We build welding cells for steel frames and need a floor-standing six-axis arc welding robot arm with its own wire feeding and torch. We will fit 1,000 a year in place of hand welding stations.

1. Reach 1,831 mm from the vertical axis to the wrist centre, with 25 kg on the tool face.
2. Load moments up to 50 N m about the fourth and fifth axes and 30 N m about the sixth.
3. Axis speeds, from the floor outward: 210, 210, 265, 420, 420 and 720°/s.
4. Travel with the torch cable fitted: at least 300° on the first axis, 360° on the fourth, ±120° on the fifth and ±240° on the sixth.
5. Return to a taught point within 0.1 mm.
6. Stand on a 400 mm square pad, held by four M16 screws on a 300 mm square. Total mass with wire under 320 kg, liftable by crane in one piece.
7. Tool face: eight M4 threads on a 65 mm circle.
8. Carry 1.2 mm wire on 300 mm basket spools to EN ISO 544.
9. Weld at 350 A, 60 % duty, with a water-cooled torch and our 38 mm thick torch cable. The cable must not catch on fixtures near the tool.
10. When something knocks the torch sideways, it must give way at no more than 50 N at the wire tip, stop the robot and return to its place.
11. A worn torch cable must be changed without opening any oil or grease space.
12. Run from our 200 V servo cabinet. Every joint must hold when power is lost.
13. Work in spatter, fumes and grinding dust.

Our works is a machine builder. Its gear department cuts straight teeth only, and two fitters with a hoist and hand tools assemble each arm.

**Design reasoning**

**What full reach costs at the shoulder**

The second axis has the hardest static case: arm stretched level, 25 kg on the tool. A moment of 50 N m at the bend axis puts the load's centre 50/(25 × 9.81) = 0.20 m beyond it. I split the reach into 75 mm from turning axis to shoulder, an 840 mm lower arm, a 215 mm rise at the elbow and an 890 mm forearm: 75 + 840 + √(215² + 890²) = 1,831 mm.

With my mass budget, the load gives 25 × 9.81 × 1.96 = 480 N m. The lower arm (46 kg at 0.42 m) adds 190, the elbow (32 kg at 0.98 m) 308, the forearm and wrist (23 kg at 1.53 m) 345, and a wire feeder behind the elbow (8 kg at 0.6 m) 47. That makes about 1,370 N m.

This decides where the spool goes. On the elbow the wire would run shortest, but spool, hub and brackets weigh about 25 kg and would add 25 × 9.81 × 0.6 = 147 N m, more than the drive below has to spare. So the spool rides on the turret. The feeder stays behind the elbow, where its rolls push the wire about 1.7 m to the arc. On the turret they would also push it through the 2.3 m conduit.

**One-sided arm, hollow wrist**

A fork-shaped lower arm would need a second bearing at each end and would shut in the motors. I use a single arm beside the turret and let the reducers' own bearings take the offset: 88 kg × 9.81 × 0.125 m = 108 N m. The arm is hollow ductile iron, 174 mm wide at its waist and 71 mm deep, with walls of 8 to 10 mm. At the drive's 3,200 N m peak it sees about 20 MPa, so stiffness sizes it. Aluminium of the same section would bend more than twice as far. Beyond the elbow mass counts for more, and elbow casing, forearm and wrist are aluminium A356.

A torch cable outside the wrist is easy to fit, but a 38 mm cable bent at three diameters stands over 100 mm off and meets the fixtures. I lead it through the forearm and the tool flange, where a wear sleeve leaves a 47 mm bore. The wrist has a cheek on one side only, and its two motors lie in the forearm beside the cable, behind a wall. The price is a tight cable bend at large wrist angles.

**Six drives**

A planetary gearbox with 3 arc minutes of backlash would let the wrist centre move 1.6 mm at full reach. The first three axes therefore get bought cycloidal reducers with built-in main bearings.

- First: 12 N m × 140 × 0.8 = 1,344 N m, on a reducer rated 1,470. At full reach the inertia is about 220 kg m², so 210°/s takes some 0.6 s at rated torque. A 4:1 spur stage sets the motor aside and leaves the axis open for cables.
- Second: 12 × 140 × 0.85 = 1,428 N m against 1,370, on a reducer rated 1,600.
- Third: 4 × 145 × 0.85 = 493 N m against about 450, on a reducer rated 600.
- Fourth: 1.3 × 72 × 0.7 = 66 N m against 50.
- Fifth: 1.3 × 65 × 0.65 = 55 N m against 50, which leaves 5 for the wrist's own weight and the cable's stiffness. The sixth axis's gears pass through this joint, so its torque adds to the fifth motor's load or takes from it.
- Sixth: 1.3 × 43.3 × 0.67 = 38 N m against 30.

The last three turn corners round the cable. Each has a module 1 spur pair, which we cut, and a hypoid pair, which we buy lapped because we cut straight teeth only. The sixth adds a bought bevel pair. Shims set the mesh of each bought pair. All six motors have brakes and absolute encoders.

**Current, water and signals across moving joints**

350 A at 60 % duty is 271 A effective, or 68 A in each of four 25 mm² cores. They rise with the motor cables, gas and water through a 57 mm pipe on the first axis. There the harness has 670 mm of free length, so 170° of turn twists it 254° per metre. Pairs of rubber-lined clips hold both ends of the loops at the first three axes, so that the bundle can neither slip nor swivel. Open braid lets the welding cores lose heat.

**When the torch hits something**

A stiff mount would bend the neck. A spring seats the torch holder on six balls on a 58 mm circle. Compressed 14 mm at about 32 N/mm, it gives some 450 N. The holder tips over two balls at 450 × 0.025 = 11 N m, which is 34 N at the wire tip, 331 mm away, and up to 39 N in the directions between. Two switches in series open the stop circuit, and the balls and a pin lead the torch home. A 5 mm laminate ring insulates the mount from the flange, and a second one lies under the screw heads.

**Making and building it**

At 1,000 a year the large hollow shapes are sand castings, with 1.5° draft and 3 mm of stock on machined faces. The base is cast iron, for it stands still. Gears are hobbed from 16MnCr5 and case-hardened. Seats, spindles and rings are turned, mostly from 42CrMo4, and brackets are laser-cut and bent from S355. Covers are moulded in flame-retardant ABS with 3 mm walls. Motors, reducers, bearings, seals, torch neck and feeder are bought.

The fitters build units on the bench: turret with reducer, lower arm with both reducers, elbow with its gearbox, and wrist. They join them from the floor up. The harness is clamped while the elbow's rear is open; then plates, covers, feeder, spool and torch go on. The crash mount is a closed cartridge. Four radial M4 screws release it with its spring still shut in, and the cable unplugs behind it once two set screws under the boot are loosened. The cable's 40 mm end fitting passes the 47 mm bore.

**Check against the brief**

1. Reach: met, 1,831 mm. 25 kg: to be tested. The sum leaves 4 % in hand at the second axis, and the harness and torch cable, which it leaves out, will use most of that, and the larger fifth motor some of the rest. Their weights must go into the sum before release; if it then passes 1,428 N m, the second axis needs a stronger motor.
2. Moments: the fourth, fifth and sixth axes are rated 66, 55 and 38 N m. Whether the 16, 5 and 8 N m left over can also carry the one-sided wrist and bend and twist the cable is to be tested. With 50 N m on the fifth and 30 on the sixth in the adverse direction, the fifth's drive needs 80, which is within its 140 N m peak but over its rating: missed for that combined load. The fifth motor must be rated above 80/(65 × 0.65) = 1.9 N m, with more for the wrist's own weight and the cable's stiffness, and its gears for the same load. Beside the sixth's motor the forearm has room for a longer one but not for a wider one; whether that gives enough torque has to be worked out.
3. Speeds: the gears allow them one axis at a time (214, 214, 269, 500, 554 and 831°/s at the motors' top speed). Whether the motors can still move the load that fast has to be worked out from their torque curves: 12 N m at 5,000 rpm would take 6.3 kW from a 2.7 kW motor. The sixth axis's gears also turn with the fifth. With the fifth at 420°/s in the adverse direction, the sixth is left with 411°/s: missed for that combined move. Do your moves between welds need both at full speed at once? If so, the sixth must be geared for 720 + 420 = 1,140°/s, at most 31:1 in place of 43.3, and needs a stronger motor to keep its 30 N m.
4. Travel: the joints give 340°, 400°, ±140° and ±270°; whether the torch cable follows them to the ends is to be tested. Past 127° of bend the torch's side bracket must first be turned clear. Past about 60° the cable bends more tightly than three diameters, and the fourth and sixth axes can together twist it 470° over about a metre. Its life is to be tested, and I treat it as a wearing part. The wrist motors' cables wind 200° each way in a run of 440 mm, and their life is to be tested too.
5. Repeatability: to be tested.
6. Foot: met, 343 mm square on the 400 mm pad, with four holes for M16 on a 300 mm square. Mass: about 287 kg by estimate, to be weighed. Lifting: missed. Four M12 threads in the base take eyebolts; how the slings clear the folded arm is to be tested. These threads lie below the robot's centre of gravity, so it could roll over in the slings: a rigid bolt-on frame must take them above that centre, and its size and fixing have to be worked out.
7. Tool face: met, eight M4 threads on a 65 mm circle.
8. Spool: met, on a 50.3 mm hub with a drive pin.
9. Current: cores sized at 68 A each, heating to be tested. Cable clear of fixtures: to be tested. It runs inside the forearm, but lies open beside the wrist's cheek for about 0.3 m and bulges there at large bends.
10. Knock: 34 to 39 N sideways by the sum above; what the torch's weight and the cable's stiffness add is to be tested. A push straight back along the flange's axis needs about 150 N, because the spring resists it directly. Return to place is to be tested.
11. Cable change: met. The 40 mm fitting draws out through the 47 mm bore, and no cover or seal of a gear room comes off.
12. 200 V supply: all six motors are 200 V types. At rated torque they draw 18 A each on the first two axes, 8 A on the third and 2.6 A on each of the others, and the larger fifth motor will draw more: can your cabinet's amplifiers give that? The brakes also need 24 V, the encoders 5 V, and the feeder 42 V and 24 V. Holding: a brake on every axis, to be tested under load.
13. Spatter and dust: lip seals, O-rings and sealed motor plugs are fitted; to be tested.

**Still to be drawn: a safe lift and a stronger wrist**

The model below has neither the lifting frame nor the larger fifth motor, and I will not release the arm for building without both. The sixth axis keeps its present gears there until you have answered the question on speed.

design.py (build123d, millimetres) builds the pieces and their assembly, and ends with product, the parts list, where each made piece names the folder of its shop programs. Its other words: bodies: what moves as one, the first standing still; joins: how the copies of a body hold; joints: a tree, each at 0 in the pose drawn; holds_by: the pair that keeps a setting, or hand, or load; couples: gears, screws, belts and cables; springs: their two ends; cables: drawn only; order: each copy with the way it comes from, and how far; show: about six seconds of the product at work; stands: false if it is held, hung or bolted down; mounted: what a wall, door or bench holds; bends: pressed aside as the other moves; part_of: the larger machine; yearly: how many are made in a year; spec: the ratings, loads, sizes and flows of such a product; drives: what moves each axis; tools: tool points with their payload; harnesses: wires and cables with their ends, holds and runs, cut to length. Part 1 of 5:

FILE: design.py
"""Six-axis arc welding robot with a hollow wrist, wire spool, feeder and torch (25 kg, 1831 mm reach).

Each link has its own frame: x forward, y to the robot's left, z up, with the lower arm upright and the forearm level.
"""
import functools
import math
from collections import namedtuple

from build123d import *


# ---------------------------------------------------------------- axes
SHOULDER_X, SHOULDER_Z, ARM_LENGTH, ELBOW_RISE, FOREARM_LENGTH, FLANGE_X = 75, 425, 840, 215, 890, 90
POSE = {"j1": -97, "j2": 21, "j3": 12.5, "j4": 0, "j5": 36.5, "j6": 0}
LIMITS = {"j1": (-170, 170), "j2": (-100, 160), "j3": (-200, 80), "j4": (-200, 200), "j5": (-140, 140), "j6": (-270, 270)}  # j5 and j6 with the torch cable inside
SPEEDS = {"j1": 210, "j2": 210, "j3": 265, "j4": 420, "j5": 420, "j6": 720}

TURRET = Rot(0, 0, 180)
BASE = TURRET * Rot(0, 0, -POSE["j1"])
ARM = TURRET * Pos(SHOULDER_X, 0, SHOULDER_Z) * Rot(0, POSE["j2"], 0)
ELBOW = ARM * Pos(0, 0, ARM_LENGTH) * Rot(0, POSE["j3"], 0)
FOREARM = ELBOW * Pos(0, 0, ELBOW_RISE) * Rot(POSE["j4"], 0, 0)
WRIST = FOREARM * Pos(FOREARM_LENGTH, 0, 0) * Rot(0, POSE["j5"], 0)
TOOL = WRIST * Rot(POSE["j6"], 0, 0)

# ---------------------------------------------------------------- shop standards
PITCH = {3: 0.5, 4: 0.7, 5: 0.8, 6: 1, 8: 1.25, 10: 1.5, 12: 1.75, 14: 2, 16: 2}
CLEARANCE = {3: 3.4, 4: 4.5, 5: 5.5, 6: 6.6, 8: 9, 10: 11, 12: 13.5, 16: 18}
CAP_HEAD = {3: (5.5, 2.5), 4: (7, 3), 5: (8.5, 4), 6: (10, 5), 8: (13, 6), 10: (16, 8), 12: (18, 10), 16: (24, 14)}  # ISO 4762: head, key
BUTTON_HEAD = {4: (7.6, 2.2, 2.5), 5: (9.5, 2.75, 3), 6: (10.5, 3.3, 4), 8: (14, 4.4, 5)}  # ISO 7380: head, height, key
DRAFT = 1.5  # degrees, on castings and mouldings
STOCK = 3  # on cast faces that are machined
PLAY = 0.04  # comes off a spigot that slides into its seat
SEAT_PLAY = 0.1  # the same, in milled seats of over 100
GRIP = 0.02  # of a seat on a bearing that is pressed in
SHIM, NIP = 0.5, 0.03  # shims are picked to fit: under a gear for its backlash, under a bearing cap so much thicker than the gap
GAP = 0.3  # under a clamp, so that it bears on its bearing ring alone
SHELL = 3  # wall of the moulded covers
BACKLASH = 0.06  # of the module, on each gear
CIRCLIP_GROOVE = 11.5
POINTED = 25  # the largest pointed drill and reamer; larger holes take a flat drill and the boring head
CENTRE, CORNERS = [(0, 0)], [(1, -1), (1, 1), (-1, 1), (-1, -1)]


# ---------------------------------------------------------------- sketching
def facing(way, x=0, y=0, z=0):
    """A plane through the point that looks along a named axis. Its sketch x is the link's x, or y on the X planes."""
    normal = Vector(*(float(way[0] + "1") * (way[1] == axis) for axis in "XYZ"))
    return Plane((x, y, z), x_dir=(0, 1, 0) if way[1] == "X" else (1, 0, 0), z_dir=normal)


def reverse(plane, depth=0):
    """The plane that looks back from that depth under this one."""
    return Plane(plane.origin - plane.z_dir * depth, x_dir=plane.x_dir, z_dir=-plane.z_dir)


def polar(radius, angle):
    return radius * math.cos(math.radians(angle)), radius * math.sin(math.radians(angle))


def radial(radius, angle, z):
    """A plane that looks out from the z axis."""
    return Plane((*polar(radius, angle), z), x_dir=(0, 0, 1), z_dir=(*polar(1, angle), 0))


def circle_of(count, diameter, start=0):
    return [polar(diameter / 2, start + 360 * k / count) for k in range(count)]


def grid(xs, ys):
    return [(x, y) for x in xs for y in ys]


def flipped(spots):
    """The same places, seen from the reverse plane."""
    return [(x, -y) for x, y in spots]


def oblong(x0, x1, y0, y1, r):
    """The corner circles of a rounded rectangle."""
    return [(x0 + r, y0 + r, r), (x1 - r, y0 + r, r), (x1 - r, y1 - r, r), (x0 + r, y1 - r, r)]


def belt(circles, plane=Plane.XY, inset=0):
    """The face inside a belt laid anticlockwise round circles (x, y, r); one with a negative r presses in from outside."""
    circles = [(Vector(x, y), r - inset) for x, y, r in circles]
    normals = [math.degrees(math.atan2((b - a).Y, (b - a).X) - math.acos((ra - rb) / (b - a).length)) for (a, ra), (b, rb) in zip(circles, circles[1:] + circles[:1])]
    edges = []
    for k, (centre, r) in enumerate(circles):
        come, go, (after, after_r) = normals[k - 1], normals[k], circles[(k + 1) % len(circles)]
        turn = (go - come) % 360 if r > 0 else -((come - go) % 360)
        edges.append(Edge.make_three_point_arc(*(centre + Vector(polar(r, a)) for a in (come, come + turn / 2, go))))
        edges.append(Edge.make_line(centre + Vector(polar(r, go)), after + Vector(polar(after_r, go))))
    return plane * Face(Wire(edges))


def slab(circles, plane, up, down=0, edges=(0, 0), draft=DRAFT, inset=0):
    """A belt outline drawn out to each side of a plane with draft, with its upper and lower edges rounded."""
    with BuildPart() as part:
        for length, way, edge in ((up, 1, edges[0]), (down, -1, edges[1])):
            if length:
                far = belt(circles, plane.offset(way * length), inset + length * math.tan(math.radians(draft)))
                loft([belt(circles, plane, inset), far], ruled=True) if draft else extrude(belt(circles, plane, inset), length, dir=plane.z_dir * way)
            if edge:
                fillet(part.edges().group_by(Axis(plane.origin, plane.z_dir * way))[-1], edge)
    return part.part


def prism(points, plane, length):
    with BuildPart() as part:
        with BuildSketch(plane):
            Polygon(*points, align=None)
        extrude(amount=length, dir=plane.z_dir)
    return part.part


def block(x0, x1, y0, y1, z0, z1):
    return Solid.make_box(x1 - x0, y1 - y0, z1 - z0, Plane((x0, y0, z0)))


def rod(d, plane, length):
    return Solid.make_cylinder(d / 2, length, plane)


def turned(profile, plane=Plane.XY):
    """A profile of (radius, height) revolved about the plane's normal."""
    with BuildPart() as part:
        with BuildSketch(Plane(plane.origin, x_dir=plane.x_dir, z_dir=-plane.y_dir)):
            Polygon(*profile, align=None)
        revolve(axis=Axis(plane.origin, plane.z_dir))
    return part.part


def stepped(start, outside, inside=(), edge=0.4):
    """A turned profile from steps (diameter, up to) or cones (diameter, diameter, up to). Its square corners get a lead-in chamfer, save at small drilled holes."""
    def side(steps):
        starts = [start] + [step[-1] for step in steps]
        return [point for step, z in zip(steps, starts) for point in ((step[0] / 2, z), (step[-2] / 2, step[-1]))]

    points = side(outside) + side(inside or [(0, outside[-1][-1])])[::-1]
    points = [Vector(p) for k, p in enumerate(points) if p != points[k - 1]]
    points = [p for k, p in enumerate(points) if p.X or points[k - 1].X or points[(k + 1) % len(points)].X]
    profile = []
    for before, here, after in zip(points[-1:] + points, points, points[1:] + points[:1]):
        come, go = here - before, after - here
        square = edge and here.X > 4 * (come.Y < 0 or go.Y < 0) and come.normalized().cross(go.normalized()).Z > 0.999 and min(come.length, go.length) > 2.2 * edge
        profile += [here - come.normalized() * edge, here + go.normalized() * edge] if square else [here]
    return [(round(p.X, 4), round(p.Y, 4)) for p in profile]


# ---------------------------------------------------------------- machined features
Cut = namedtuple("Cut", "kind plane spots size depth more")


def drilled(plane, spots, d, depth):
    return Cut("drill", plane, spots, d, depth, 0)


def cleared(plane, spots, screw, depth):
    return drilled(plane, spots, CLEARANCE[screw], depth + 0.5)


def tapped(plane, spots, size, depth, spare=3):
    """Threads of that depth, drilled so many pitches deeper."""
    return Cut("tap", plane, spots, size, depth, depth + spare * PITCH[size])


def reamed(plane, spots, d, depth):
    return Cut("ream", plane, spots, d, depth, depth + 1)


def bored(plane, d, depth, spots=CENTRE, lead=0):
    """A round pocket. With a lead-in chamfer it is a seat that fits."""
    return Cut("bore", plane, spots, d, depth, lead)


def pocketed(plane, circles, depth):
    return Cut("pocket", plane, CENTRE, circles, depth, 0)


def faced(plane, x0, x1, y0, y1, stock=2 * STOCK):
    """All that stands above the plane within these bounds is milled off."""
    return Cut("face", plane.offset(stock), CENTRE, (x0, x1, y0, y1), stock, 0)


def slotted(plane, start, end, width, depth):
    return Cut("slot", plane, CENTRE, (start, end), depth, width)


def grooved(plane, d, width, depth):
    """A round groove in a face, of that mean diameter."""
    return Cut("groove", plane, CENTRE, d, depth, width)


def zero_line(plane, start, end):
    """A witness mark. It points at its fellow on the next link when the axis stands at zero."""
    return slotted(plane, start, end, 1.2, 0.6)


def zero_dot(plane):
    return drilled(plane, CENTRE, 2, 1)


def sealed_seat(plane, d, depth, cord, spots=CENTRE):
    """A seat for a spigot, with a step at its mouth that squeezes an O-ring by a fifth."""
    return [bored(plane, d + 2.8 * cord, 0.8 * cord, spots), bored(plane.offset(-0.8 * cord), d, depth - 0.8 * cord, spots, lead=0.3)]


def pilot_d(cut):
    """The drill that goes before a tap or a reamer."""
    return {"tap": round(cut.size - PITCH.get(cut.size, 0) + 0.01, 1), "ream": round(cut.size, 1) - (0.2 if cut.size <= 13 else 0.5)}.get(cut.kind, cut.size)


def cutters(cuts):
    """The solids that these features take away. Drills up to 25 leave a point of 140 degrees."""
    solids = []
    for cut in cuts:
        kind, plane, spots, size, depth, more = cut
        if kind == "face":
            shape = block(*size, -depth, 0)
        elif kind == "pocket":
            shape = Solid.extrude(belt(size), (0, 0, -depth))
        elif kind == "slot":
            shape = Solid.extrude(belt([(x, y, more / 2) for x, y in size]), (0, 0, -depth))
        elif kind == "groove":
            shape = turned(stepped(-depth, [(size + more, 0)], [(size - more, 0)], edge=0)).solid()
        else:
            r = size / 2
            pilot = pilot_d(cut) / 2
            point = pilot * math.tan(math.radians(20)) * (2 * pilot <= POINTED)
            if kind == "bore":
                wall = [(r + more, 0), (r, -more)][:2 if more else 1] + [(r, -depth), (0, -depth)]
            elif kind == "drill":
                wall = [(r, 0), (r, -depth), (0, -depth - point)]
            else:
                wall = [(r, 0), (r, -depth), (pilot, -depth), (pilot, -more), (0, -more - point)]
            shape = turned([(0, 0), *wall]).solid()
        solids += [shape.moved(plane.location * Pos(x, y)) for x, y in spots]
    return solids


def threads_of(cuts):
    """The tapped holes of a bought unit."""
    return [{"male": False, "d": c.size, "pitch": PITCH[c.size], "from": list(c.plane.from_local_coords((x, y, 0))), "to": list(c.plane.from_local_coords((x, y, -c.depth)))}
            for c in cuts if c.kind == "tap" for x, y in c.spots]


# ---------------------------------------------------------------- gears and keys
Gear = namedtuple("Gear", "module teeth z0 z1")
Key = namedtuple("Key", "shaft width height sunk z0 z1")  # DIN 6885 A


def tip_d(gear):
    return gear.module * (gear.teeth + 2)


def centres(a, b):
    return a.module * (a.teeth + b.teeth) / 2


def meshed(driver, follower, toward, phase=0):
    """The turn that lays a follower's gap on the tooth of a driver from which it lies at the angle toward."""
    return toward + 180 + (180 + (toward - phase) * driver.teeth) / follower.teeth


def tooth_gaps(gear):
    """The ring of metal that a 20 degree hob takes from a blank; a tooth stands on +x."""
    m, z = gear.module, gear.teeth
    base, root, tip = m * z / 2 * math.cos(math.radians(20)), m * (z / 2 - 1.25), m * (z / 2 + 1.1)
    involute = lambda r: math.degrees(math.sqrt((r / base) ** 2 - 1) - math.acos(base / r)) if r > base else 0
    half = lambda r: math.degrees((math.pi / 2 - BACKLASH) / z) + involute(m * z / 2) - involute(r)
    foot, edges = max(base, root), []
    for k in range(z):
        spot = lambda r, side, tooth=k: Vector(*polar(r, 360 * tooth / z + side * half(r)), gear.z0)
        for side in (-1, 1):
            edges.append(Edge.make_three_point_arc(*(spot(r, side) for r in (foot, (foot + tip) / 2, tip))))
            edges += [Edge.make_line(spot(root, side), spot(foot, side))] if foot > root else []
        edges += [Edge.make_line(spot(tip, -1), spot(tip, 1)), Edge.make_line(spot(root, 1), spot(root, -1, k + 1))]
    return Solid.extrude(Face(Wire.make_circle(tip + m, Plane.XY.offset(gear.z0)), [Wire(edges)]), (0, 0, gear.z1 - gear.z0))


def keyway_top(key):
    return key.shaft / 2 - key.sunk + key.height + 0.3


def keyway(key, z0, z1):
    return block(0, keyway_top(key), -key.width / 2, key.width / 2, z0, z1)


def make_key(key):
    with BuildPart() as part:
        with BuildSketch(facing("+X", key.shaft / 2 - key.sunk, 0, (key.z0 + key.z1) / 2)):
            SlotOverall(key.z1 - key.z0, key.width, rotation=90)
        extrude(amount=key.height)
    return part.part


def lathe_piece(profile, cuts=(), less=()):
    """A revolved profile, less its holes, teeth and keyways."""
    with BuildPart() as part:
        add(turned(profile))
        for solid in less:
            add(solid, mode=Mode.SUBTRACT)
        if cuts:
            add(cutters(cuts), mode=Mode.SUBTRACT)
    return part.part


# ---------------------------------------------------------------- sheet metal
# outline: corners (x, y, radius) of the flat blank; holes: (x, y, d); bends: (from, to, angle), outermost first, which fold what lies to their left on a radius of two thicknesses.
Sheet = namedtuple("Sheet", "thickness outline holes bends")
BEND_RADIUS, K_FACTOR = 2, 0.43


def allowance(thickness, angle=90):
    return math.radians(abs(angle)) * thickness * (BEND_RADIUS + K_FACTOR)


def bend_in(thickness):
    """From a square bend's outer face to its line in the flat."""
    return (BEND_RADIUS + 1) * thickness - allowance(thickness) / 2


def flat_blank(sheet):
    with BuildSketch() as flat:
        Polygon(*[corner[:2] for corner in sheet.outline], align=None)
        for x, y, r in sheet.outline:
            if r:
                fillet(flat.vertices().sort_by_distance((x, y, 0))[0], r)
        for x, y, d in sheet.holes:
            with Locations((x, y)):
                Circle(d / 2, mode=Mode.SUBTRACT)
    return flat.face()


def fold(thickness, bend):
    """The bend's first edge as a plane, its axis, and the move that it gives the flange."""
    start, end, angle = Vector(bend[0]), Vector(bend[1]), bend[2]
    along = (end - start).normalized()
    left = Vector(0, 0, 1).cross(along) * allowance(thickness, angle)
    axis = Axis(start - left / 2 + Vector(0, 0, thickness * (BEND_RADIUS + 1 if angle > 0 else -BEND_RADIUS)), along * math.copysign(1, angle))
    return Plane(start - left / 2, x_dir=along, z_dir=left), axis, Pos(axis.position) * Location((0, 0, 0), tuple(axis.direction), abs(angle)) * Pos(-axis.position - left)


def sheet_piece(sheet):
    with BuildPart() as part:
        extrude(flat_blank(sheet), sheet.thickness, dir=(0, 0, 1))
        for bend in sheet.bends:
            edge, axis, move = fold(sheet.thickness, bend)
            tab = part.part.split(edge, Keep.TOP)
            tab = ShapeList(tab if isinstance(tab, list) else tab.solids()).sort_by_distance(edge.origin)[0]
            add(tab, mode=Mode.SUBTRACT)
            revolve(tab.faces().sort_by(Axis(edge.origin, edge.z_dir))[0], axis, abs(bend[2]))
            add(tab.split(edge.offset(allowance(sheet.thickness, bend[2])), Keep.TOP).moved(move))
    return part.part


def drilled_sheet(sheet, cuts):
    with BuildPart() as part:
        add(sheet_piece(sheet))
        add(cutters(cuts), mode=Mode.SUBTRACT)
    return part.part


# ---------------------------------------------------------------- standard parts
def shank(d, length):
    lead = min(0.12 * d, 0.6)
    return [(0, -length), (d / 2 - lead, -length), (d / 2, lead - length), (d / 2, 0)]


@functools.cache
def make_cap_screw(d, length):
    head, key = CAP_HEAD[d]
    with BuildPart() as part:
        add(turned(shank(d, length) + [(head / 2, 0), (head / 2, 0.9 * d), (0.45 * head, d), (0, d)]))
        with BuildSketch(Plane.XY.offset(d)):
            RegularPolygon(key / 2, 6, major_radius=False)
        extrude(amount=-0.55 * d, mode=Mode.SUBTRACT)
    return part.part


@functools.cache
def make_button_screw(d, length):
    head, height, key = BUTTON_HEAD[d]
    with BuildPart() as part:
        add(turned(shank(d, length) + [(head / 2, 0), (head / 2, 0.15 * height), (0.45 * head, 0.4 * height), (0.24 * head, height), (0, height)]))
        with BuildSketch(Plane.XY.offset(height)):
            RegularPolygon(key / 2, 6, major_radius=False)
        extrude(amount=-0.6 * height, mode=Mode.SUBTRACT)
    return part.part


@functools.cache
def make_set_screw(d, length):
    with BuildPart() as part:
        add(turned(shank(d, length) + [(0, 0)]))
        with BuildSketch():
            RegularPolygon(d / 4, 6, major_radius=False)
        extrude(amount=-0.58 * d, mode=Mode.SUBTRACT)
    return part.part


def make_hex_screw(d, length, flats, height):
    with BuildPart() as part:
        with BuildSketch():
            RegularPolygon(flats / 2, 6, major_radius=False)
        extrude(amount=height)
        add(turned(stepped(0, [(1.2 * flats, height - 0.8), (1.2 * flats, 0.95 * flats, height)], edge=0)), mode=Mode.INTERSECT)
        add(turned(shank(d, length) + [(0, 0)]))
    return part.part


@functools.cache
def make_nut(d, flats, height):
    with BuildPart() as part:
        with BuildSketch():
            RegularPolygon(flats / 2, 6, major_radius=False)
            Circle(d / 2, mode=Mode.SUBTRACT)
        extrude(amount=height)
    return part.part


@functools.cache
def make_washer(bore, outside, thickness):
    return lathe_piece(stepped(0, [(outside, thickness)], [(bore, thickness)], edge=0))


@functools.cache
def make_dowel(d, length):
    return lathe_piece(stepped(0, [(d, length)], edge=d / 10))


def make_shim(bore, outside):
    return make_washer(bore + 0.1, outside - 0.1, SHIM)


def make_ball(d):
    with BuildPart() as part:
        Sphere(d / 2)
    return part.part


@functools.cache
def make_circlip():
    """DIN 471, 12 x 1."""
    with BuildPart() as part:
        with BuildSketch():
            with Locations((0, 0.4)):
                Circle(CIRCLIP_GROOVE / 2 + 1.4)
            with Locations(*grid((-3.3, 3.3), (-6.1,))):
                Circle(2)
                Circle(0.85, mode=Mode.SUBTRACT)
            Circle(CIRCLIP_GROOVE / 2, mode=Mode.SUBTRACT)
            Rectangle(3.3, 10, align=(Align.CENTER, Align.MAX), mode=Mode.SUBTRACT)
        extrude(amount=1)
    return part.part


@functools.cache
def make_o_ring(bore, cord):
    with BuildPart() as part:
        Torus((bore + cord) / 2, cord / 2)
    return part.part


@functools.cache
def make_lip_seal(shaft, outside, width):
    """DIN 3760 A: the air side lies on z = 0."""
    r, big = shaft / 2, outside / 2
    return lathe_piece([(r + 1, 0), (big, 0), (big, width), (big - 1.5, width), (big - 1.5, 1.5), (r + 2.2, 1.5), (r + 2.2, 0.8 * width), (r, 0.8 * width), (r, 0.6 * width)])


@functools.cache
def make_bearing_ring(size, outer):
    """One ring of a rolling bearing (bore, outside, width). The rolling row is drawn as a ridge on the inner ring."""
    bore, outside, width = size
    pitch, gap, mid = (bore + outside) / 4, (outside - bore) / 16, width / 2
    row = min(0.3 * width, 2 * gap)
    if outer:
        return lathe_piece([(pitch + gap, 0), (outside / 2, 0), (outside / 2, width), (pitch + gap, width), (pitch + gap, mid + row / 2), (pitch + 2 * gap, mid), (pitch + gap, mid - row / 2)])
    return lathe_piece([(bore / 2, 0), (pitch - gap, 0), (pitch - gap, mid - 1.5 * row + 0.05), (pitch + 2 * gap - 0.05, mid), (pitch - gap, mid + 1.5 * row - 0.05), (pitch - gap, width), (bore / 2, width)])


@functools.cache
def make_taper_ring(size, outer):
    """Cup or cone of a taper roller bearing (bore, outside, width, the cone's, the cup's). The cup's back lies on z = 0; the rollers are drawn as a ridge on the cone."""
    bore, outside, width, cone, cup = size
    race, rib = lambda z: 0.385 * outside + z * math.tan(math.radians(13)), 0.75 * bore
    if outer:
        return lathe_piece([(race(0), 0), (outside / 2, 0), (outside / 2, cup), (race(cup), cup)])
    return lathe_piece([(bore / 2, width - cone), (rib - 1, width - cone), (rib - 1, 2), (race(2) - PLAY, 2), (race(cup) - PLAY, cup), (rib, cup), (rib, width), (bore / 2, width)])


# Rubber-lined steel clips, DIN 3016. A pair of them clamps the harness at each end of each joint's loop, so that it can neither slip nor swivel
J1_CLIP, TRUNK_CLIP = 36, 31  # a little under the bundles that they grip
CLIP_WIDTH, CLIP_BAND, CLIP_LINER, CLIP_LEG, CLIP_PITCH, CLIP_SCREW = 15, 1, 1.8, 11, 19, 14


def clip_height(d):
    return d / 2 + CLIP_LINER + CLIP_BAND


def clip_spots(d):
    """The screws of a pair; the bundle lies along x."""
    return grid((-CLIP_PITCH / 2, CLIP_PITCH / 2), (d / 2 + CLIP_LEG,))


def clip_holes(face, d, depth=CLIP_SCREW):
    return tapped(face, clip_spots(d), 6, depth)


@functools.cache
def make_clip_band(d):
    with BuildPart() as part:
        with BuildSketch(facing("+X", z=clip_height(d))):
            Circle(clip_height(d))
            with Locations((0, -clip_height(d))):
                Rectangle(d / 2 + CLIP_LEG + CLIP_WIDTH / 2, 2 * CLIP_BAND, align=Align.MIN)
            Circle(d / 2 + CLIP_LINER, mode=Mode.SUBTRACT)
        extrude(amount=CLIP_WIDTH / 2, both=True)
        fillet(part.edges().filter_by(Axis.Z).group_by(Axis.Y)[-1], 0.4 * CLIP_WIDTH)
        add(rod(6.4, facing("+Z", y=d / 2 + CLIP_LEG), 2 * CLIP_BAND), mode=Mode.SUBTRACT)
    return part.part


@functools.cache
def make_clip_liner(d):
    return turned(stepped(-CLIP_WIDTH / 2 - 1.2, [(d + 2 * CLIP_LINER, CLIP_WIDTH / 2 + 1.2)], [(d, CLIP_WIDTH / 2 + 1.2)], edge=0.6), facing("+X", z=clip_height(d)))


# ---------------------------------------------------------------- servomotors
# The flange's face lies on z = 0 and the shaft points along +z. stator, brake and encoder: how far back each one ends.
Servo = namedtuple("Servo", "frame pilot spigot circle screw flange stator brake encoder cap key shaft_end tip plugs")
LARGE = Servo(130, 110, 5, 145, 8, 10, 125, 165, 200, 88, Key(24, 8, 7, 4, 10, 35), 40, (10, 12), (28, 15))
MEDIUM = Servo(90, 80, 3, 100, 6, 7, 110, 145, 175, 70, Key(14, 5, 5, 3, 7, 21), 25, (6, 6), (21, 15))
SMALL = Servo(60, 50, 3, 70, 5, 8, 70, 98, 118, 48, Key(11, 4, 4, 2.5, 9, 23), 24, None, (12, 11))
SMALL_SHAFT_CUTS = [tapped(facing("+Z", z=SMALL.shaft_end), CENTRE, 4, 10)]
END_WASHER_T = 3
END_WASHER = stepped(0, [(16, END_WASHER_T)], [(4.3, END_WASHER_T)], edge=0.3)


@functools.cache
def make_shaft_end_washer():
    return lathe_piece(END_WASHER)


def motor_spots(servo):
    return circle_of(4, servo.circle, 45)


def shoulder(servo):
    return servo.spigot + 2


def motor_section(servo):
    """A square frame whose corners are cut away for the screws' driver."""
    half, corner = servo.frame / 2, (servo.circle / 2 - servo.screw) * math.sqrt(2) - servo.frame / 2
    return [(half, -corner), (half, corner), (corner, half), (-corner, half), (-half, corner), (-half, -corner), (-corner, -half), (corner, -half)]


@functools.cache
def make_stator(servo):
    with BuildPart() as part:
        with BuildSketch():
            RectangleRounded(servo.frame, servo.frame, servo.screw)
            with Locations(*motor_spots(servo)):
                Circle(CLEARANCE[servo.screw] / 2, mode=Mode.SUBTRACT)
        extrude(amount=-servo.flange)
        add(prism(motor_section(servo), Plane.XY.offset(-servo.stator), servo.stator - servo.flange))
        add(turned(stepped(-1, [(servo.pilot - PLAY, servo.spigot)])))
        journal = servo.key.shaft + 4 + 2 * PLAY
        add(turned(stepped(-servo.stator, [(journal, 10 - servo.stator), (servo.frame / 2 + 1, -15), (journal, servo.spigot)], edge=0)), mode=Mode.SUBTRACT)
    return part.part


@functools.cache
def make_rotor(servo):
    """Shaft, magnets and brake disc."""
    journal = servo.key.shaft + 4
    steps = [(8, -servo.stator - 8), (0.6 * servo.frame, -servo.stator - 3), (journal, 10.1 - servo.stator), (servo.frame / 2, -15.1), (journal, shoulder(servo)), (servo.key.shaft - PLAY / 2, servo.shaft_end)]
    steps += [(servo.tip[0], servo.shaft_end + servo.tip[1])] if servo.tip else []
    return lathe_piece(stepped(-servo.brake - 8, steps, edge=0), () if servo.tip else SMALL_SHAFT_CUTS, [make_key(servo.key)])


@functools.cache
def make_brake(servo):
    with BuildPart() as part:
        add(prism(motor_section(servo), Plane.XY.offset(-servo.brake), servo.brake - servo.stator))
        chamfer(part.edges().group_by(Axis.Z)[0], 2)
        add(turned(stepped(-servo.brake, [(10, -servo.stator - 8.3), (0.6 * servo.frame + 3, -servo.stator)], edge=0)), mode=Mode.SUBTRACT)
    return part.part


@functools.cache
def make_encoder(servo):
    return lathe_piece(stepped(-servo.encoder, [(servo.cap - 8, servo.cap, 4 - servo.encoder), (servo.cap, -servo.brake)], [(0, -servo.brake - 10), (servo.cap - 14, -servo.brake)], edge=0))


def socket_mouths(servo):
    """Power and encoder socket in the socket block's frame; the plugs come out along +z."""
    return [(side * (plug / 2 + 3), servo.plugs[0] / 2 + (3 if servo.tip else 0), 8) for side, plug in zip((-1, 1), servo.plugs)]


def socket_place(servo, backward=False):
    return Pos(0, servo.frame / 2, 12 - servo.brake) * Rot(0, 180 * backward, 0)


@functools.cache
def make_sockets(servo):
    (left, y, z), (right, _, _) = socket_mouths(servo)
    with BuildPart() as part:
        add(block(2 * left, 2 * right, 0, 2 * y, -z, z))
        fillet(part.edges().filter_by(Axis.Z).group_by(Axis.Y)[-1], 0.8 * y)
        for (x, y, z), d in zip(socket_mouths(servo), servo.plugs):
            add(make_washer(d - 7, d - 4, 8).moved(Pos(x, y, z - 8)), mode=Mode.SUBTRACT)
    return part.part


# ---------------------------------------------------------------- two-stage cycloidal reducers
# The carrier's tapped face lies on z = 0. The case is screwed to the turret at J1 and to the lower arm at J2 and J3, and three crankshafts carry the first stage's spur gears.
Reducer = namedtuple("Reducer", "carrier length bore nose flange flange_z0 flange_z1 spigot spigot_z case_circle case_count case_angle case_screw grip bolt_circle bolt_spread bolt crank sun spur pins seal dowel dowel_circle")
J1_REDUCER = Reducer(210, 70, ((104, 4), (72, 56), (92, 58), (100, 70)), 272, 272, 6, 75, 226, 81, 250, 12, 5, 10, 34, 150, 22, 12, 24, Gear(1.5, 70, 71, 83), Gear(1.5, 35, 72, 82), 68, 116, None, None)
J2_REDUCER = Reducer(170, 66, ((44, 24), (30, 66)), 186, 224, 18, 38, 184, 67, 204, 16, 25, 8, 20, 90, 30, 12, 22, Gear(1.25, 18, 66, 78), Gear(1.25, 60, 68, 76), 42, 150, 12, 128)
J3_REDUCER = Reducer(126, 56, ((30, 18), (24, 56)), 144, 172, 24, 36, 142, 57, 158, 18, 25, 5, 12, 60, 35, 10, 16, Gear(1, 18, 56, 67), Gear(1, 58, 58, 65), 45, 110, 10, 94)
CORD, THIN_CORD = 2, 1.5  # O-rings
PILOT = 3  # how deep a carrier sits in its link
DOWEL_DEPTH, DOWEL_PLAY = 12, 0.2  # the dowels that back up a carrier's screws are pressed this deep into the link, and slip as deep into the carrier
CRANK_ANGLES = (60, 180, 300)


def carrier_spots(unit):
    return [polar(unit.bolt_circle / 2, group + k * unit.bolt_spread) for group in (0, 120, 240) for k in (-1, 0, 1)]


def case_spots(unit):
    return circle_of(unit.case_count, unit.case_circle, unit.case_angle)


def dowel_spots(unit):
    return circle_of(3, unit.dowel_circle)


def dowel_holes(unit, plane, play=0):
    return reamed(plane, dowel_spots(unit), unit.dowel + play, DOWEL_DEPTH + 0.5)


def carrier_cuts(unit):
    return [tapped(facing("-Z"), carrier_spots(unit), unit.bolt, 20)] + ([dowel_holes(unit, facing("-Z"), DOWEL_PLAY)] if unit.dowel else [])


def crank_places(unit, phase=0):
    return [Pos(*polar(centres(unit.sun, unit.spur), a)) * Rot(0, 0, meshed(unit.sun, unit.spur, a, phase)) for a in CRANK_ANGLES]


def main_bearings(unit, play):
    """The carrier's outside, with the two rows of its angular contact bearings."""
    d = unit.carrier + 2 * play
    return [(d, 14 - play), (d + 6, 22 + play), (d, unit.length - 18 - play), (d + 6, unit.length - 10 + play)]


def crank_steps(unit, play):
    return [(unit.crank + 2 * play, 26 - play), (unit.crank + 8 + 2 * play, unit.length - 12 + play), (unit.crank + 2 * play, unit.spur.z0)]


def make_carrier(unit):
    with BuildPart() as part:
        add(turned(stepped(0, main_bearings(unit, 0) + [(unit.carrier, unit.length)], unit.bore)))
        add(make_washer(unit.seal - 0.8, unit.seal + 2.4 * CORD, 0.8 * CORD), mode=Mode.SUBTRACT)
        with Locations(*crank_places(unit)):
            add(turned(stepped(7, crank_steps(unit, PLAY), edge=0)), mode=Mode.SUBTRACT)
        add(cutters(carrier_cuts(unit)), mode=Mode.SUBTRACT)
    return part.part


def make_case(unit):
    nose = [(unit.nose, unit.flange_z0)] if unit.nose < unit.flange else []
    profile = stepped(6, nose + [(unit.flange, unit.flange_z1), (unit.spigot - SEAT_PLAY, unit.spigot_z)], main_bearings(unit, PLAY) + [(unit.carrier + 2 * PLAY, unit.length - 6), (unit.carrier + 5, unit.spigot_z)])
    under, thick = facing("-Z", z=unit.flange_z0), unit.flange_z1 - unit.flange_z0
    sunk = [bored(under, CAP_HEAD[unit.case_screw][0] + 1.5, thick - unit.grip, case_spots(unit))] if thick > unit.grip else []
    marks = [zero_line(facing("-X", -unit.flange / 2, 0, unit.flange_z0), (0, 0), (0, -12))] if unit is J1_REDUCER else []
    return lathe_piece(profile, [bored(under, CLEARANCE[unit.case_screw], thick, case_spots(unit)), *sunk, *marks])


@functools.cache
def make_crank(unit):
    return lathe_piece(stepped(8, crank_steps(unit, 0) + [(tip_d(unit.spur), unit.spur.z1), (unit.crank - 6, unit.spur.z1 + 3)], edge=0), less=[tooth_gaps(unit.spur)])


# ---------------------------------------------------------------- base
BASE_SIDE, ANCHOR_PITCH, FOOT_HEIGHT, BASE_TOP, BASE_DECK = 343, 300, 20, 160, 135
BASE_BACK = -166
ANCHOR_SPOTS = grid(*[(-ANCHOR_PITCH / 2, ANCHOR_PITCH / 2)] * 2)
LIFT_SPOTS = grid((-124, 124), (-155, 155))  # the folded robot is slung by four eyebolts DIN 580 M12, 240 kg each aslant; their eyes of 54 turn clear of the wall, and they come out before the anchor bolts go in
FOOT_RELIEFS = [oblong(-104, 104, 150, 180, 10), oblong(-104, 104, -180, -150, 10), oblong(159, 189, -104, 104, 10)]  # the plate's edge stands off the floor between the feet
DATUM_SPOTS = [(0, -138), (0, 138)]  # for two dowels in the floor plate
BASE_LOW = [(-156, -116, 10), (62, -90, 40), (32, 0, 132), (62, 90, 40), (-156, 116, 10)]
BASE_HIGH = [(-153, -113, 10), (30, -86, 40), (9, 0, 128), (30, 86, 40), (-153, 113, 10)]
BASE_WALL = 9
J1_FACE = facing("+Z", z=BASE_TOP - PILOT)
PANEL_FACE = facing("-X", BASE_BACK, 0, 78)
PANEL_SIZE, PANEL_WINDOW, PANEL_T = (232, 104), (212, 74), 3.04
PANEL_SPOTS, EARTH_SPOT = grid((-107, 0, 107), (-45, 45)), [(-54, -45)]
PIPE_SPOTS = circle_of(4, 84, 45)
PIPE_FOOT, PIPE_SPIGOT = BASE_TOP - 10, 70
STOP_FACE = facing("+Z", 152, 0, BASE_TOP)
STOP_SPOTS, STOP_SOCKET = [(0, -26), (0, 26)], (27, 25)  # the pin stands in a socket, and the plate holds it down
BASE_CLAMP = Plane((*polar(110, 48), 47), x_dir=(*polar(1, -36), 0), z_dir=(0, 0, -1))  # under a shelf, from which the harness rises in a wide spiral into the pipe
TRAY_FACE, TRAY_SPOTS = facing("-Z", z=4.5), [(x, side * y) for x, y in ((-130, 123), (110, 101)) for side in (-1, 1)]  # a tray, let into the sole, keeps the harness off the floor
BASE_TRAY = Sheet(1.9, [(-160, -128, 8), (156, -128, 110), (156, 128, 110), (-160, 128, 8)], [(x, y, 4.5) for x, y in TRAY_SPOTS], [])
TRAY_RECESS = [(x - math.copysign(r, x), y - math.copysign(r, y), r + 0.5) for x, y, r in BASE_TRAY.outline]
BASE_JIG_HOLES = [clip_holes(BASE_CLAMP, J1_CLIP)]
BASE_CUTS = [
    faced(facing("-Z"), -175, 175, -175, 175), cleared(facing("-Z"), ANCHOR_SPOTS, 16, FOOT_HEIGHT + 3), cleared(J1_FACE, carrier_spots(J1_REDUCER), 12, 26),
    bored(facing("-Z", z=BASE_DECK - 4), 22, 4, carrier_spots(J1_REDUCER)),
    faced(facing("+Z", z=BASE_TOP), -170, 190, -135, 135), bored(facing("+Z", z=BASE_TOP), J1_REDUCER.carrier + SEAT_PLAY, PILOT, lead=0.5),
    bored(J1_FACE, 100, 7, lead=0.5), *sealed_seat(facing("+Z", z=PIPE_FOOT), PIPE_SPIGOT, 5, CORD), tapped(facing("+Z", z=PIPE_FOOT), PIPE_SPOTS, 4, 8),
    bored(STOP_FACE, *STOP_SOCKET, lead=0.3), tapped(STOP_FACE, STOP_SPOTS, 8, 15),
    faced(PANEL_FACE, -123, 123, -58, 57, 10), tapped(PANEL_FACE, PANEL_SPOTS + EARTH_SPOT, 5, 15),
    tapped(facing("-Z"), LIFT_SPOTS, 12, FOOT_HEIGHT + 4), reamed(facing("-Z"), DATUM_SPOTS, 12, 8), *(pocketed(facing("-Z"), relief, 3) for relief in FOOT_RELIEFS),
    pocketed(facing("-Z"), TRAY_RECESS, TRAY_FACE.origin.Z), tapped(TRAY_FACE, TRAY_SPOTS, 4, 7), zero_line(facing("+Z", z=BASE_TOP), (-136, 0), (-156, 0))]


def base_shell(inset, z0, z1):
    """The flared body: round at the front, square at the back, with its upper back corners cut off."""
    with BuildPart() as part:
        loft([belt(BASE_LOW, Plane.XY.offset(z0), inset), belt(BASE_HIGH, Plane.XY.offset(z1), inset)], ruled=True)
        for side in (-1, 1):
            split(bisect_by=Plane((-168, side * 127, 118), z_dir=(-0.16, side * 0.75, 0.64)).offset(-inset), keep=Keep.BOTTOM)
    return part.part


@functools.cache
def base_form():
    half, pad = BASE_SIDE / 2, 64
    floor, foot = Plane.XY.offset(-STOCK), oblong(-half + 2, half - 4, -half + 10, half - 10, 24)
    with BuildPart() as part:
        add([base_shell(0, -STOCK, BASE_TOP + STOCK), rod(2 * BASE_SIDE, floor, FOOT_HEIGHT - 2)])
        fillet(part.faces().filter_by(Plane.XY).sort_by(Axis.Z)[1].inner_wires()[0].edges(), 8)
        add(slab(foot, floor, BASE_TOP + 10, draft=0, inset=3.4), mode=Mode.INTERSECT)
        add(slab(foot, floor, FOOT_HEIGHT - 2, edges=(2, 0)))
        for x, y in grid(*[(-half, half - pad)] * 2):
            add(slab(oblong(x, x + pad, y, y + pad, 18), floor, FOOT_HEIGHT + STOCK, edges=(2, 0)))
        add(slab(oblong(BASE_BACK - 6, -140, -122, 122, 6), floor, 137))  # the panel's pad
        loft([belt(oblong(100, 140, -12, 12, 8), Plane.XY.offset(100)), belt(oblong(90, 174, -50, 50, 22), Plane.XY.offset(134)),
              belt(oblong(90, 174, -50, 50, 22), Plane.XY.offset(BASE_TOP + STOCK), 1)], ruled=True)  # the stop's lug
    return part.part


@functools.cache
def base_room():
    with BuildPart() as part:
        add(base_shell(BASE_WALL, -STOCK - 1, BASE_DECK - 2))
        add(slab(oblong(-19, 19, -45, 37, 8), BASE_CLAMP, 0, 12, draft=0), mode=Mode.SUBTRACT)
        add(rod(66, Plane.XY.offset(100), BASE_TOP - 90))
        add(slab(oblong(*(s * v / 2 for v in PANEL_WINDOW for s in (-1, 1)), 12), PANEL_FACE, 12, 20, draft=0))
    return part.part


def make_base():
    with BuildPart() as part:
        add(base_form())
        add(base_room(), mode=Mode.SUBTRACT)
        add(cutters(BASE_CUTS + BASE_JIG_HOLES), mode=Mode.SUBTRACT)
    return part.part


def make_base_tray():
    return sheet_piece(BASE_TRAY)


STOP_PLATE, STOP_PLATE_T = oblong(-15, 17, -38, 38, 10), 12
STOP_PLATE_CUTS = [cleared(facing("+Z", z=STOP_PLATE_T), STOP_SPOTS, 8, STOP_PLATE_T), drilled(facing("+Z", z=STOP_PLATE_T), CENTRE, 24, STOP_PLATE_T + 0.5)]
STOP_PIN = stepped(-STOP_SOCKET[1], [(STOP_SOCKET[0] - PLAY, -0.1), (23.9, STOP_PLATE_T), (23.9, 17, 70)], edge=0.6)


def make_stop_plate():
    with BuildPart() as part:
        extrude(belt(STOP_PLATE), STOP_PLATE_T)
        add(cutters(STOP_PLATE_CUTS), mode=Mode.SUBTRACT)
    return part.part


def make_stop_pin():
    return lathe_piece(STOP_PIN)


# ---------------------------------------------------------------- J1 gears and cable pipe
DECK = 300
TURRET_FOOT = BASE_TOP - PILOT + J1_REDUCER.flange_z1
J1_PINION, J1_WHEEL = Gear(2, 22, 26, 40.5), Gear(2, 88, 103, 115)
J1_MOTOR_ANGLE = 130  # the pinion's well lies midway between two of the case's screws, so that no thread opens into the grease
J1_MOTOR_FACE = Plane((*polar(centres(J1_PINION, J1_WHEEL), J1_MOTOR_ANGLE), DECK), x_dir=polar(-1, J1_MOTOR_ANGLE), z_dir=(0, 0, 1))
J1_PHASE = meshed(J1_PINION, J1_WHEEL, J1_MOTOR_ANGLE - 180, J1_MOTOR_ANGLE - 180)
CENTRE_BEARING, CENTRE_BEARING_Z, PIPE_SEAL = (80, 100, 10), (58, 118), (65, 85, 8)
CENTRE_SEAT = CENTRE_BEARING[0] + GRIP
CENTRE_FLOAT = 0.4  # end room over the upper bearing, so that the case's screws put no thrust on the pair
PIPE_BORE, PIPE_ENDS = 57, (PIPE_FOOT - 4.5, DECK + 2)
CABLE_PIPE = stepped(PIPE_ENDS[0], [(PIPE_SPIGOT - SEAT_PLAY, PIPE_FOOT), (100 - PLAY, PIPE_FOOT + 5), (PIPE_SEAL[0], PIPE_ENDS[1])], [(PIPE_BORE, PIPE_ENDS[1])], edge=1)
CABLE_PIPE_CUTS = [cleared(facing("-Z", z=PIPE_FOOT), PIPE_SPOTS, 4, 5)]
PIPE_BUSH = stepped(-20, [(PIPE_BORE + 0.08, 0), (PIPE_SEAL[0], 16)], [(54.5, 53, -14), (53, 6), (53, 60, 16)])  # at each end, so that the turning harness slides on no steel edge
CENTRE_GEAR = stepped(58, [(CENTRE_SEAT, 68), (85, 71), (tip_d(J1_REDUCER.sun), 83), (84, 103), (tip_d(J1_WHEEL), 115), (85, 118), (CENTRE_SEAT, 128)], [(69, 128)])
J1_PINION_BLANK = stepped(shoulder(LARGE), [(38, J1_PINION.z0), (tip_d(J1_PINION), J1_PINION.z1)], [(LARGE.key.shaft, J1_PINION.z1)])


def make_cable_pipe():
    return lathe_piece(CABLE_PIPE, CABLE_PIPE_CUTS)


@functools.cache
def make_pipe_bush():
    return lathe_piece(PIPE_BUSH)


def make_centre_gear():
    return lathe_piece(CENTRE_GEAR, less=[tooth_gaps(J1_REDUCER.sun), tooth_gaps(J1_WHEEL)])


def make_j1_pinion():
    return lathe_piece(J1_PINION_BLANK, less=[tooth_gaps(J1_PINION), keyway(LARGE.key, 0, J1_PINION.z1)])


# ---------------------------------------------------------------- J2 and J3 input gears and draw nuts, in their motors' frames
J2_WALL, J3_WALL = 52, 39  # from the motor's face to the carrier's
J2_SUN = J2_REDUCER.sun._replace(z0=J2_WALL + J2_REDUCER.sun.z0, z1=J2_WALL + J2_REDUCER.sun.z1)
J3_SUN = J3_REDUCER.sun._replace(z0=J3_WALL + J3_REDUCER.sun.z0, z1=J3_WALL + J3_REDUCER.sun.z1)
J2_NUT_END, J3_NUT_END, J2_BOLT_SEAT, J3_BOLT_SEAT = 70, 47, 106, 79
J2_KEYWAY_END, J3_KEYWAY_END = 37, 23  # each runs out into a groove, where the slotting tool sheds its chip
J2_INPUT = stepped(shoulder(LARGE) + 0.5, [(40, 75), (19, J2_SUN.z0), (tip_d(J2_SUN), J2_SUN.z1)],
                   [(LARGE.key.shaft, J2_KEYWAY_END), (31.5, J2_KEYWAY_END + 4), (LARGE.key.shaft, J2_NUT_END), (5.5, J2_BOLT_SEAT), (9.5, J2_SUN.z1)])
J3_INPUT = stepped(shoulder(MEDIUM) + 0.5, [(25, 52), (15, J3_SUN.z0), (tip_d(J3_SUN), J3_SUN.z1)],
                   [(MEDIUM.key.shaft, J3_KEYWAY_END), (19.2, J3_KEYWAY_END + 3), (MEDIUM.key.shaft, J3_NUT_END), (4.8, J3_BOLT_SEAT), (7.5, J3_SUN.z1)])
J2_DRAW_NUT, J3_DRAW_NUT = stepped(LARGE.shaft_end, [(21, J2_NUT_END)]), stepped(MEDIUM.shaft_end, [(12, J3_NUT_END)])


def draw_nut_cuts(servo, end, bolt, flats):
    return [tapped(facing("-Z", z=servo.shaft_end), CENTRE, servo.tip[0], servo.tip[1] + 1.5), tapped(facing("+Z", z=end), CENTRE, bolt, 16),
            *(faced(facing(way, side * flats / 2, 0, end), -12, 12, -8, 8, 3) for way, side in (("+X", 1), ("-X", -1)))]


J2_DRAW_NUT_CUTS, J3_DRAW_NUT_CUTS = draw_nut_cuts(LARGE, J2_NUT_END, 5, 18), draw_nut_cuts(MEDIUM, J3_NUT_END, 4, 10)


def make_j2_input_gear():
    return lathe_piece(J2_INPUT, less=[tooth_gaps(J2_SUN), keyway(LARGE.key, 0, J2_KEYWAY_END + 1)])


def make_j3_input_gear():
    return lathe_piece(J3_INPUT, less=[tooth_gaps(J3_SUN), keyway(MEDIUM.key, 0, J3_KEYWAY_END + 1)])


def make_j2_draw_nut():
    return lathe_piece(J2_DRAW_NUT, J2_DRAW_NUT_CUTS)


def make_j3_draw_nut():
    return lathe_piece(J3_DRAW_NUT, J3_DRAW_NUT_CUTS)


# ---------------------------------------------------------------- turret and its cover
TURRET_PARTING, SKIRT_R, SKIRT_TOP, DECK_T, SHOULDER_R = DECK - 2, 155, TURRET_FOOT + 13, 13, 116
J2_MOTOR_FACE = facing("+Y", SHOULDER_X, -40, SHOULDER_Z)
J2_FACE = reverse(J2_MOTOR_FACE, J2_WALL)
DECK_OUTLINE = [(138, 40, 26), (134, 149, 26), (30, 60, 128), (-128, 140, 24), (-205, 45, 22), (-205, -35, 22), (-135, -92, 32), (-20, -62, 60)]
BOWL_FRONT, BOWL_BACK = [(166, -35, 26), (134.5, 80, 43)], [(5, 58, 128), (-126, 137, 24), (-202, 45, 22), (-202, -35, 22), (-134, -89, 32), (-20, -59, 60)]  # its rim, under the deck
BOWL_ROWS = [(240, 0, 0), (255, 0.42, 0.27), (270, 0.74, 0.54), (284, 0.93, 0.79), (TURRET_PARTING, 1, 1)]  # height, and how far front and back have swelled from the skirt to the rim
CORBEL_ROWS = {SKIRT_TOP - 3: [(114, 84, 6), (105, 103, 6), (88, 106, 6)], 272: [(150, 70, 16), (137, 147, 26), (70, 144, 12)], TURRET_PARTING: [(156, 70, 16), (140, 150, 26), (60, 152, 12)]}
SKIRT_FLAT, BOLT_RING_TOP = -126, SKIRT_TOP + 11  # the arm swings down beside this flat at both ends of j2
SHOULDER_FEET = {-105: (88, 335, 100), -30: (133, 301, 63)}  # the round in which the shoulder wall runs into the skirt, on its right and left
COVER_RIM, COVER_RIGHT, COVER_LEFT = DECK + 1, -100, 215
COVER_SECTIONS = {COVER_RIGHT - 10: [(-160, 250, 6), (196, 250, 6), (166, 445, 30), (60, 418, 118), (-100, 478, 58)],
                  COVER_LEFT: [(-160, 250, 6), (156, 250, 6), (126, 446, 30), (-25, 385, 186), (-118, 532, 40)]}
COVER_CROWN_AXIS, COVER_CROWN = (40, -150), [(363, 280), (340, 460), (304, 590)]  # the domed left side, as a turned face
COVER_SEAM = [(-44, 470), (36, 320), (110, COVER_RIM - 1)]  # y and z on the front
COVER_FRONT = Plane((186.1, 0, 350), x_dir=(-0.124, 1, 0), z_dir=(1, 0.124, 0.031))
COVER_BACK = Plane((-163.85, -55, 322), x_dir=(0, 1, 0), z_dir=(-1, 0, 0.03))
COVER_SCREWS = [(COVER_FRONT, [(2, 57), (28, 7)]), (COVER_BACK, [(-22, 0), (22, 0)])]
EYE_FACE = facing("+Z", SHOULDER_X + 12, -72, SHOULDER_Z + SHOULDER_R - 4)
LEDGE_SPOTS = grid((-210,), (-30, 5, 40))
STRIKER_SPOT = [(-147, 0)]  # meets the stop pin
LUG_BACK, LUG_UNDER, LUG_TOP = -101, 339, 353  # the arm's buffer lands here 2 degrees past the limit of j2, and the harness passes under it
TURRET_STAY, STAY_HOLES, PIPE_SEAL_Z = Plane((-94, -14, DECK - 2), x_dir=(0, 1, 0), z_dir=(0, 0, 1)), grid((-22,), (-12, 12)), 286
DECK_CLAMP = Plane((-74, -93, 312), x_dir=(-1, 0, 0.25), z_dir=(0, -1, 0))  # under the lug and clear of the arm's sweep, aimed below its hub
J1_PLUG_FACES = [facing("+Y", 0, 168, 268), facing("-Y", -75, -120, 262)]  # grease inlet, and the outlet
TURRET_UNDER = facing("-Z", z=TURRET_FOOT)

TURRET_CUTS = [
    faced(TURRET_UNDER, -168, 160, -160, 160), *sealed_seat(TURRET_UNDER, J1_REDUCER.spigot, 12, CORD), tapped(TURRET_UNDER, case_spots(J1_REDUCER), 10, 19), tapped(TURRET_UNDER, STRIKER_SPOT, 12, 23),
    bored(facing("-Z", z=273), 112, 3), bored(facing("-Z", z=276), CENTRE_BEARING[1], 9 + CENTRE_FLOAT, lead=0.5), bored(facing("-Z", z=285), 92, 1), bored(facing("-Z", z=PIPE_SEAL_Z), PIPE_SEAL[1], PIPE_SEAL[2], lead=0.5), bored(facing("-Z", z=294), 68, 10),
    pocketed(J1_MOTOR_FACE.offset(5), oblong(-68, 68, -68, 68, 11), 5), *sealed_seat(J1_MOTOR_FACE, LARGE.pilot, 7, CORD), bored(J1_MOTOR_FACE.offset(-7), 54, 47), tapped(J1_MOTOR_FACE, motor_spots(LARGE), 8, 13),
    pocketed(facing("+Z", z=DECK + 5), oblong(-232, -168, -62, 72, 11), 5), tapped(facing("+Z", z=DECK), LEDGE_SPOTS, 8, 14),
    bored(J2_FACE.offset(PILOT + 6), 192, 6), bored(J2_FACE.offset(PILOT), J2_REDUCER.carrier + SEAT_PLAY, PILOT, lead=0.5), bored(J2_FACE, 50, 26), cleared(J2_FACE, carrier_spots(J2_REDUCER), 12, 25), dowel_holes(J2_REDUCER, J2_FACE),
    pocketed(DECK_CLAMP.offset(42), oblong(-50, 36, -19, 35, 7), 42), clip_holes(DECK_CLAMP, TRUNK_CLIP),
    pocketed(J2_MOTOR_FACE.offset(8), oblong(-69, 69, -69, 69, 11), 8), *sealed_seat(J2_MOTOR_FACE, LARGE.pilot, 28, CORD), tapped(J2_MOTOR_FACE, motor_spots(LARGE), 8, 13),
    bored(EYE_FACE.offset(6), 26, 6), tapped(EYE_FACE, CENTRE, 10, 20), *(cut for face in J1_PLUG_FACES for cut in (bored(face.offset(21), 18, 21), tapped(face, CENTRE, 8, 12))),
    zero_line(facing("+Z", SHOULDER_X, 0, SHOULDER_Z + SHOULDER_R), (0, -81), (0, -93))]
TURRET_JIG_HOLES = [*(tapped(plane.offset(-SHELL), spots, 5, 11) for plane, spots in COVER_SCREWS), tapped(TURRET_STAY, STAY_HOLES, 5, 9),
                    *(drilled(face, CENTRE, 6.5, 76) for face in J1_PLUG_FACES)]


@functools.cache
def cover_body(inset):
    """The cover's skin, or what lies that far inside it."""
    with BuildPart() as part:
        loft([belt(circles, facing("-Y", y=y), inset) for y, circles in COVER_SECTIONS.items()], ruled=True)
        with BuildSketch(facing("-Y", *COVER_CROWN_AXIS)):
            with BuildLine():
                crown = ThreePointArc(*[(r - inset, z) for r, z in COVER_CROWN])
                Polyline(crown @ 1, (0, COVER_CROWN[2][1]), (0, COVER_CROWN[0][1]), crown @ 0)
            make_face()
        revolve(axis=Axis((*COVER_CROWN_AXIS, 0), (0, 0, 1)), mode=Mode.INTERSECT)
        split(bisect_by=Plane((0, COVER_RIGHT + inset, COVER_RIM), z_dir=(0, -1, 0.05)), keep=Keep.BOTTOM)
        dome = part.faces().sort_by(Axis.Y)[-1]
        fillet([edge for edge in dome.edges() if edge.center().Z > DECK], 12 - inset)
        fillet([edge for edge in part.faces().sort_by(Axis.Y)[0].edges() if edge.center().Z > DECK], 5.5 - inset)
    return part.part


def make_turret_cover():
    with BuildPart() as part:
        add(cover_body(0))
        split(bisect_by=Plane.XY.offset(COVER_RIM))
        add(cover_body(SHELL), mode=Mode.SUBTRACT)
        add(turret_cover_notches(), mode=Mode.SUBTRACT)
        add(cutters(TURRET_COVER_HOLES), mode=Mode.SUBTRACT)
    return part.part


TURRET_COVER_HOLES = [cleared(plane.offset(1), spots, 5, SHELL + 2) for plane, spots in COVER_SCREWS]


def turret_cover_notches():
    """Round the shoulder wall, along the front seam, the vent at the side and the harness's way out."""
    with BuildPart() as part:
        add(prism([(-140, 280), (-33, 280), (-41, 600), (-140, 600)], Plane((-62, 0, 0), x_dir=(0, 1, 0), z_dir=(1, 0, -0.02)), 290))
        add(prism([(-60, 280), (COVER_SEAM[2][0], 280), *COVER_SEAM[::-1], (-60, COVER_SEAM[0][1])], facing("+X", 140), 80))
        add(prism([(-124, 280), (150, 280), (48, 362), (-120, 368)], facing("-Y", y=230), 90))
        add(prism([(97, 280), (230, 280), (230, 368), (100, 368)], facing("+X", -180), 62))  # the vent runs on round the rear corner
        add(prism([(-145, 280), (-40, 280), (-40, 400), (-140, 400)], facing("-Y", y=-80), 40))
    return part.part


def bowl_section(z, front, back):
    """The outline on the way from the round skirt to the bowl's rim."""
    circles = []
    for rim, share in ((BOWL_FRONT, front), (BOWL_BACK, back)):
        for x, y, r in rim:
            skirt = (*polar(8, math.degrees(math.atan2(y, x))), SKIRT_R - 10)
            circles.append([low + share * (high - low) for low, high in zip(skirt, (x, y, r))])
    return belt(circles, Plane.XY.offset(z))


def shoulder_wall():
    with BuildPart() as wall:
        loft([belt([(-35, 262, 10), foot, (SHOULDER_X, SHOULDER_Z, SHOULDER_R)], facing("-Y", y=y)) for y, foot in SHOULDER_FEET.items()], ruled=True)
        add(prism([(-101, 220), (-33, 220), (-40, 550), (-94, 550)], facing("+X", -100), 320), mode=Mode.INTERSECT)
        fillet([edge for face in wall.faces().sort_by(SortBy.AREA)[-2:] for edge in face.edges()], 7)
    return wall.part


@functools.cache
def turret_form():
    parting, seam = Plane.XY.offset(TURRET_PARTING), [(y - 1, z - 1) for y, z in COVER_SEAM]
    with BuildPart() as part:
        loft([bowl_section(*row) for row in BOWL_ROWS])
        add(slab(BOWL_FRONT + BOWL_BACK, parting, 150, draft=1.8)
            & prism([(-50, TURRET_PARTING - 1), (seam[2][0], TURRET_PARTING - 1), *seam[::-1], (-50, seam[0][1] - 30)], Plane((162, 0, 0), x_dir=(0, 1, 0), z_dir=(1, 0, -0.02)), 50))  # the gusset under the seam
        add(turned(stepped(TURRET_FOOT - STOCK, [(2 * SKIRT_R - 1, 2 * SKIRT_R, SKIRT_TOP), (2 * SKIRT_R, 2 * SKIRT_R - 30, SKIRT_TOP + 12)], edge=0)))
        split(bisect_by=Plane((0, SKIRT_FLAT, SKIRT_TOP), z_dir=(0, 1, 0.03)))
        add(turned(stepped(TURRET_FOOT - STOCK, [(J1_REDUCER.flange - 1, J1_REDUCER.flange + 1, BOLT_RING_TOP)], edge=0)))  # the ring for the reducer's screws stands out of the flat
        add(slab(DECK_OUTLINE, parting, 0, DECK_T, edges=(0, 3)))
        loft([belt(circles, Plane.XY.offset(z)) for z, circles in CORBEL_ROWS.items()], ruled=True)  # the corbel under the deck's front corner
        with Locations(facing("-Y", 5, ARM_INNER - 1, 352)):
            Torus(70, 31, mode=Mode.SUBTRACT)  # the harness dives under the arm here
        add(shoulder_wall())
        add(slab(oblong(LUG_BACK - 2, -30, -96.5, -70, 4), parting.offset(-8), LUG_TOP + 20 - TURRET_PARTING))
        add(slab(oblong(LUG_BACK, -48, ARM_INNER + 3, -80, 4), Plane.XY.offset(LUG_UNDER), LUG_TOP - LUG_UNDER))
        add(slab(oblong(LUG_BACK + 1, -49, -108, -82, 4), Plane.XY.offset(LUG_TOP - 1), 11))
        add(cover_body(SHELL + 0.1) & prism([(-48, 295), (62, 295), (42, 362), (12, 420), (-48, 440)], Plane((158, 0, 0), x_dir=(0, 1, 0), z_dir=(1, 0, -0.02)), 50))  # the gusset's lip
        add(cover_body(SHELL + 0.1) & slab(oblong(-175, -142, -90, -20, 5), parting.offset(-8), 44))  # rear rib
        add(slab(oblong(-66, 66, -66, 66, 11), J1_MOTOR_FACE.offset(-6), 6 + STOCK))
        add(turned(stepped(-STOCK, [(30, 34, 55)], edge=0), facing("+Z", *STRIKER_SPOT[0], TURRET_FOOT)))
        add(slab(oblong(-222, -174, -48, 58, 14), parting.offset(-4), 6 + STOCK))
        add(turned([(0, -20), (13, -20), (13, 0), (10, 3), (0, 3)], J1_PLUG_FACES[0]) & block(-20, 20, 140, 180, 240, 284))
    return part.part


@functools.cache
def turret_room():
    return turned(stepped(TURRET_FOOT - STOCK - 1, [(220, 219, 246), (219, 188, 257), (188, 186, 274)], edge=0))


def make_turret():
    with BuildPart() as part:
        add(turret_form())
        add(turret_room(), mode=Mode.SUBTRACT)
        add(cutters(TURRET_CUTS + TURRET_JIG_HOLES), mode=Mode.SUBTRACT)
    return part.part


def make_eyebolt():
    """DIN 580 M10, 230 kg. It lifts the turret unit; the whole robot is slung from its base."""
    with BuildPart() as part:
        add(turned(stepped(-17, [(10, 0), (25, 3), (25, 14, 8)], edge=0)))
        with Locations(Pos(0, 0, 23) * Rot(90, 0, 0)):
            Torus(17.5, 5)
    return part.part


# ---------------------------------------------------------------- lower arm
ARM_INNER, ARM_PARTING, ARM_OUTER, ARM_WALL = -130, -142, -202, 8
ARM_OUTLINE = [(0, 0, 114), (764, 488, -750), (0, ARM_LENGTH, 90), (740, 470, 900)]
ARM_HOLLOW = [(44, 140, 22), (764, 488, -760), (14, 722, 22), (-98, 722, 22), (740, 470, 890), (-98, 140, 22)]
ARM_WINDOWS = [(-48, 230), (-72, 440), (-62, 650)]  # the core's prints
ARM_J2_FACE, ARM_J3_FACE = facing("+Y", 0, ARM_INNER, 0), facing("+Y", 0, ARM_INNER, ARM_LENGTH)
ARM_BACK = facing("-Y", y=ARM_OUTER)
BUFFER_FACE = facing("+Y", -12, ARM_INNER - 3, 172)
ARM_PAD_FACE, ARM_PADS = facing("+Y", y=ARM_INNER + 3), [flipped([(-118, 580), (-128, 531)]), flipped([(-120, 375), (-117, 325)])]  # for the user's cable clamps
ARM_TIE_SPOTS = [(-63, 335), (-70, 545)]
ARM_SPARE_SPOTS = flipped([(-62, 162), (0, 697)])
# The harness comes onto the arm by a bracket over the lower hub, and leaves it flat over the upper one, where it swings round with the elbow
ARM_BRACKET, BRACKET_HOLES, HUB_CLAMP = Pos(-28, 115) * Rot(0, 0, -80), [(-26, 0), (-12, 0)], Plane(ARM_BACK.location * Pos(-21, ARM_LENGTH - 80) * Rot(0, 0, 88))
ARM_BRACKET_SPOTS = [tuple((ARM_BRACKET * Pos(spot)).position)[:2] for spot in BRACKET_HOLES]
ARM_COVER_OUTLINE = [(-48, 225, 40), (866, 470, -900), (-60, 655, 40), (788, 470, 900)]
ARM_COVER_SPOTS = [(-104, 300), (-10, 300), (-112, 590), (-18, 590)]
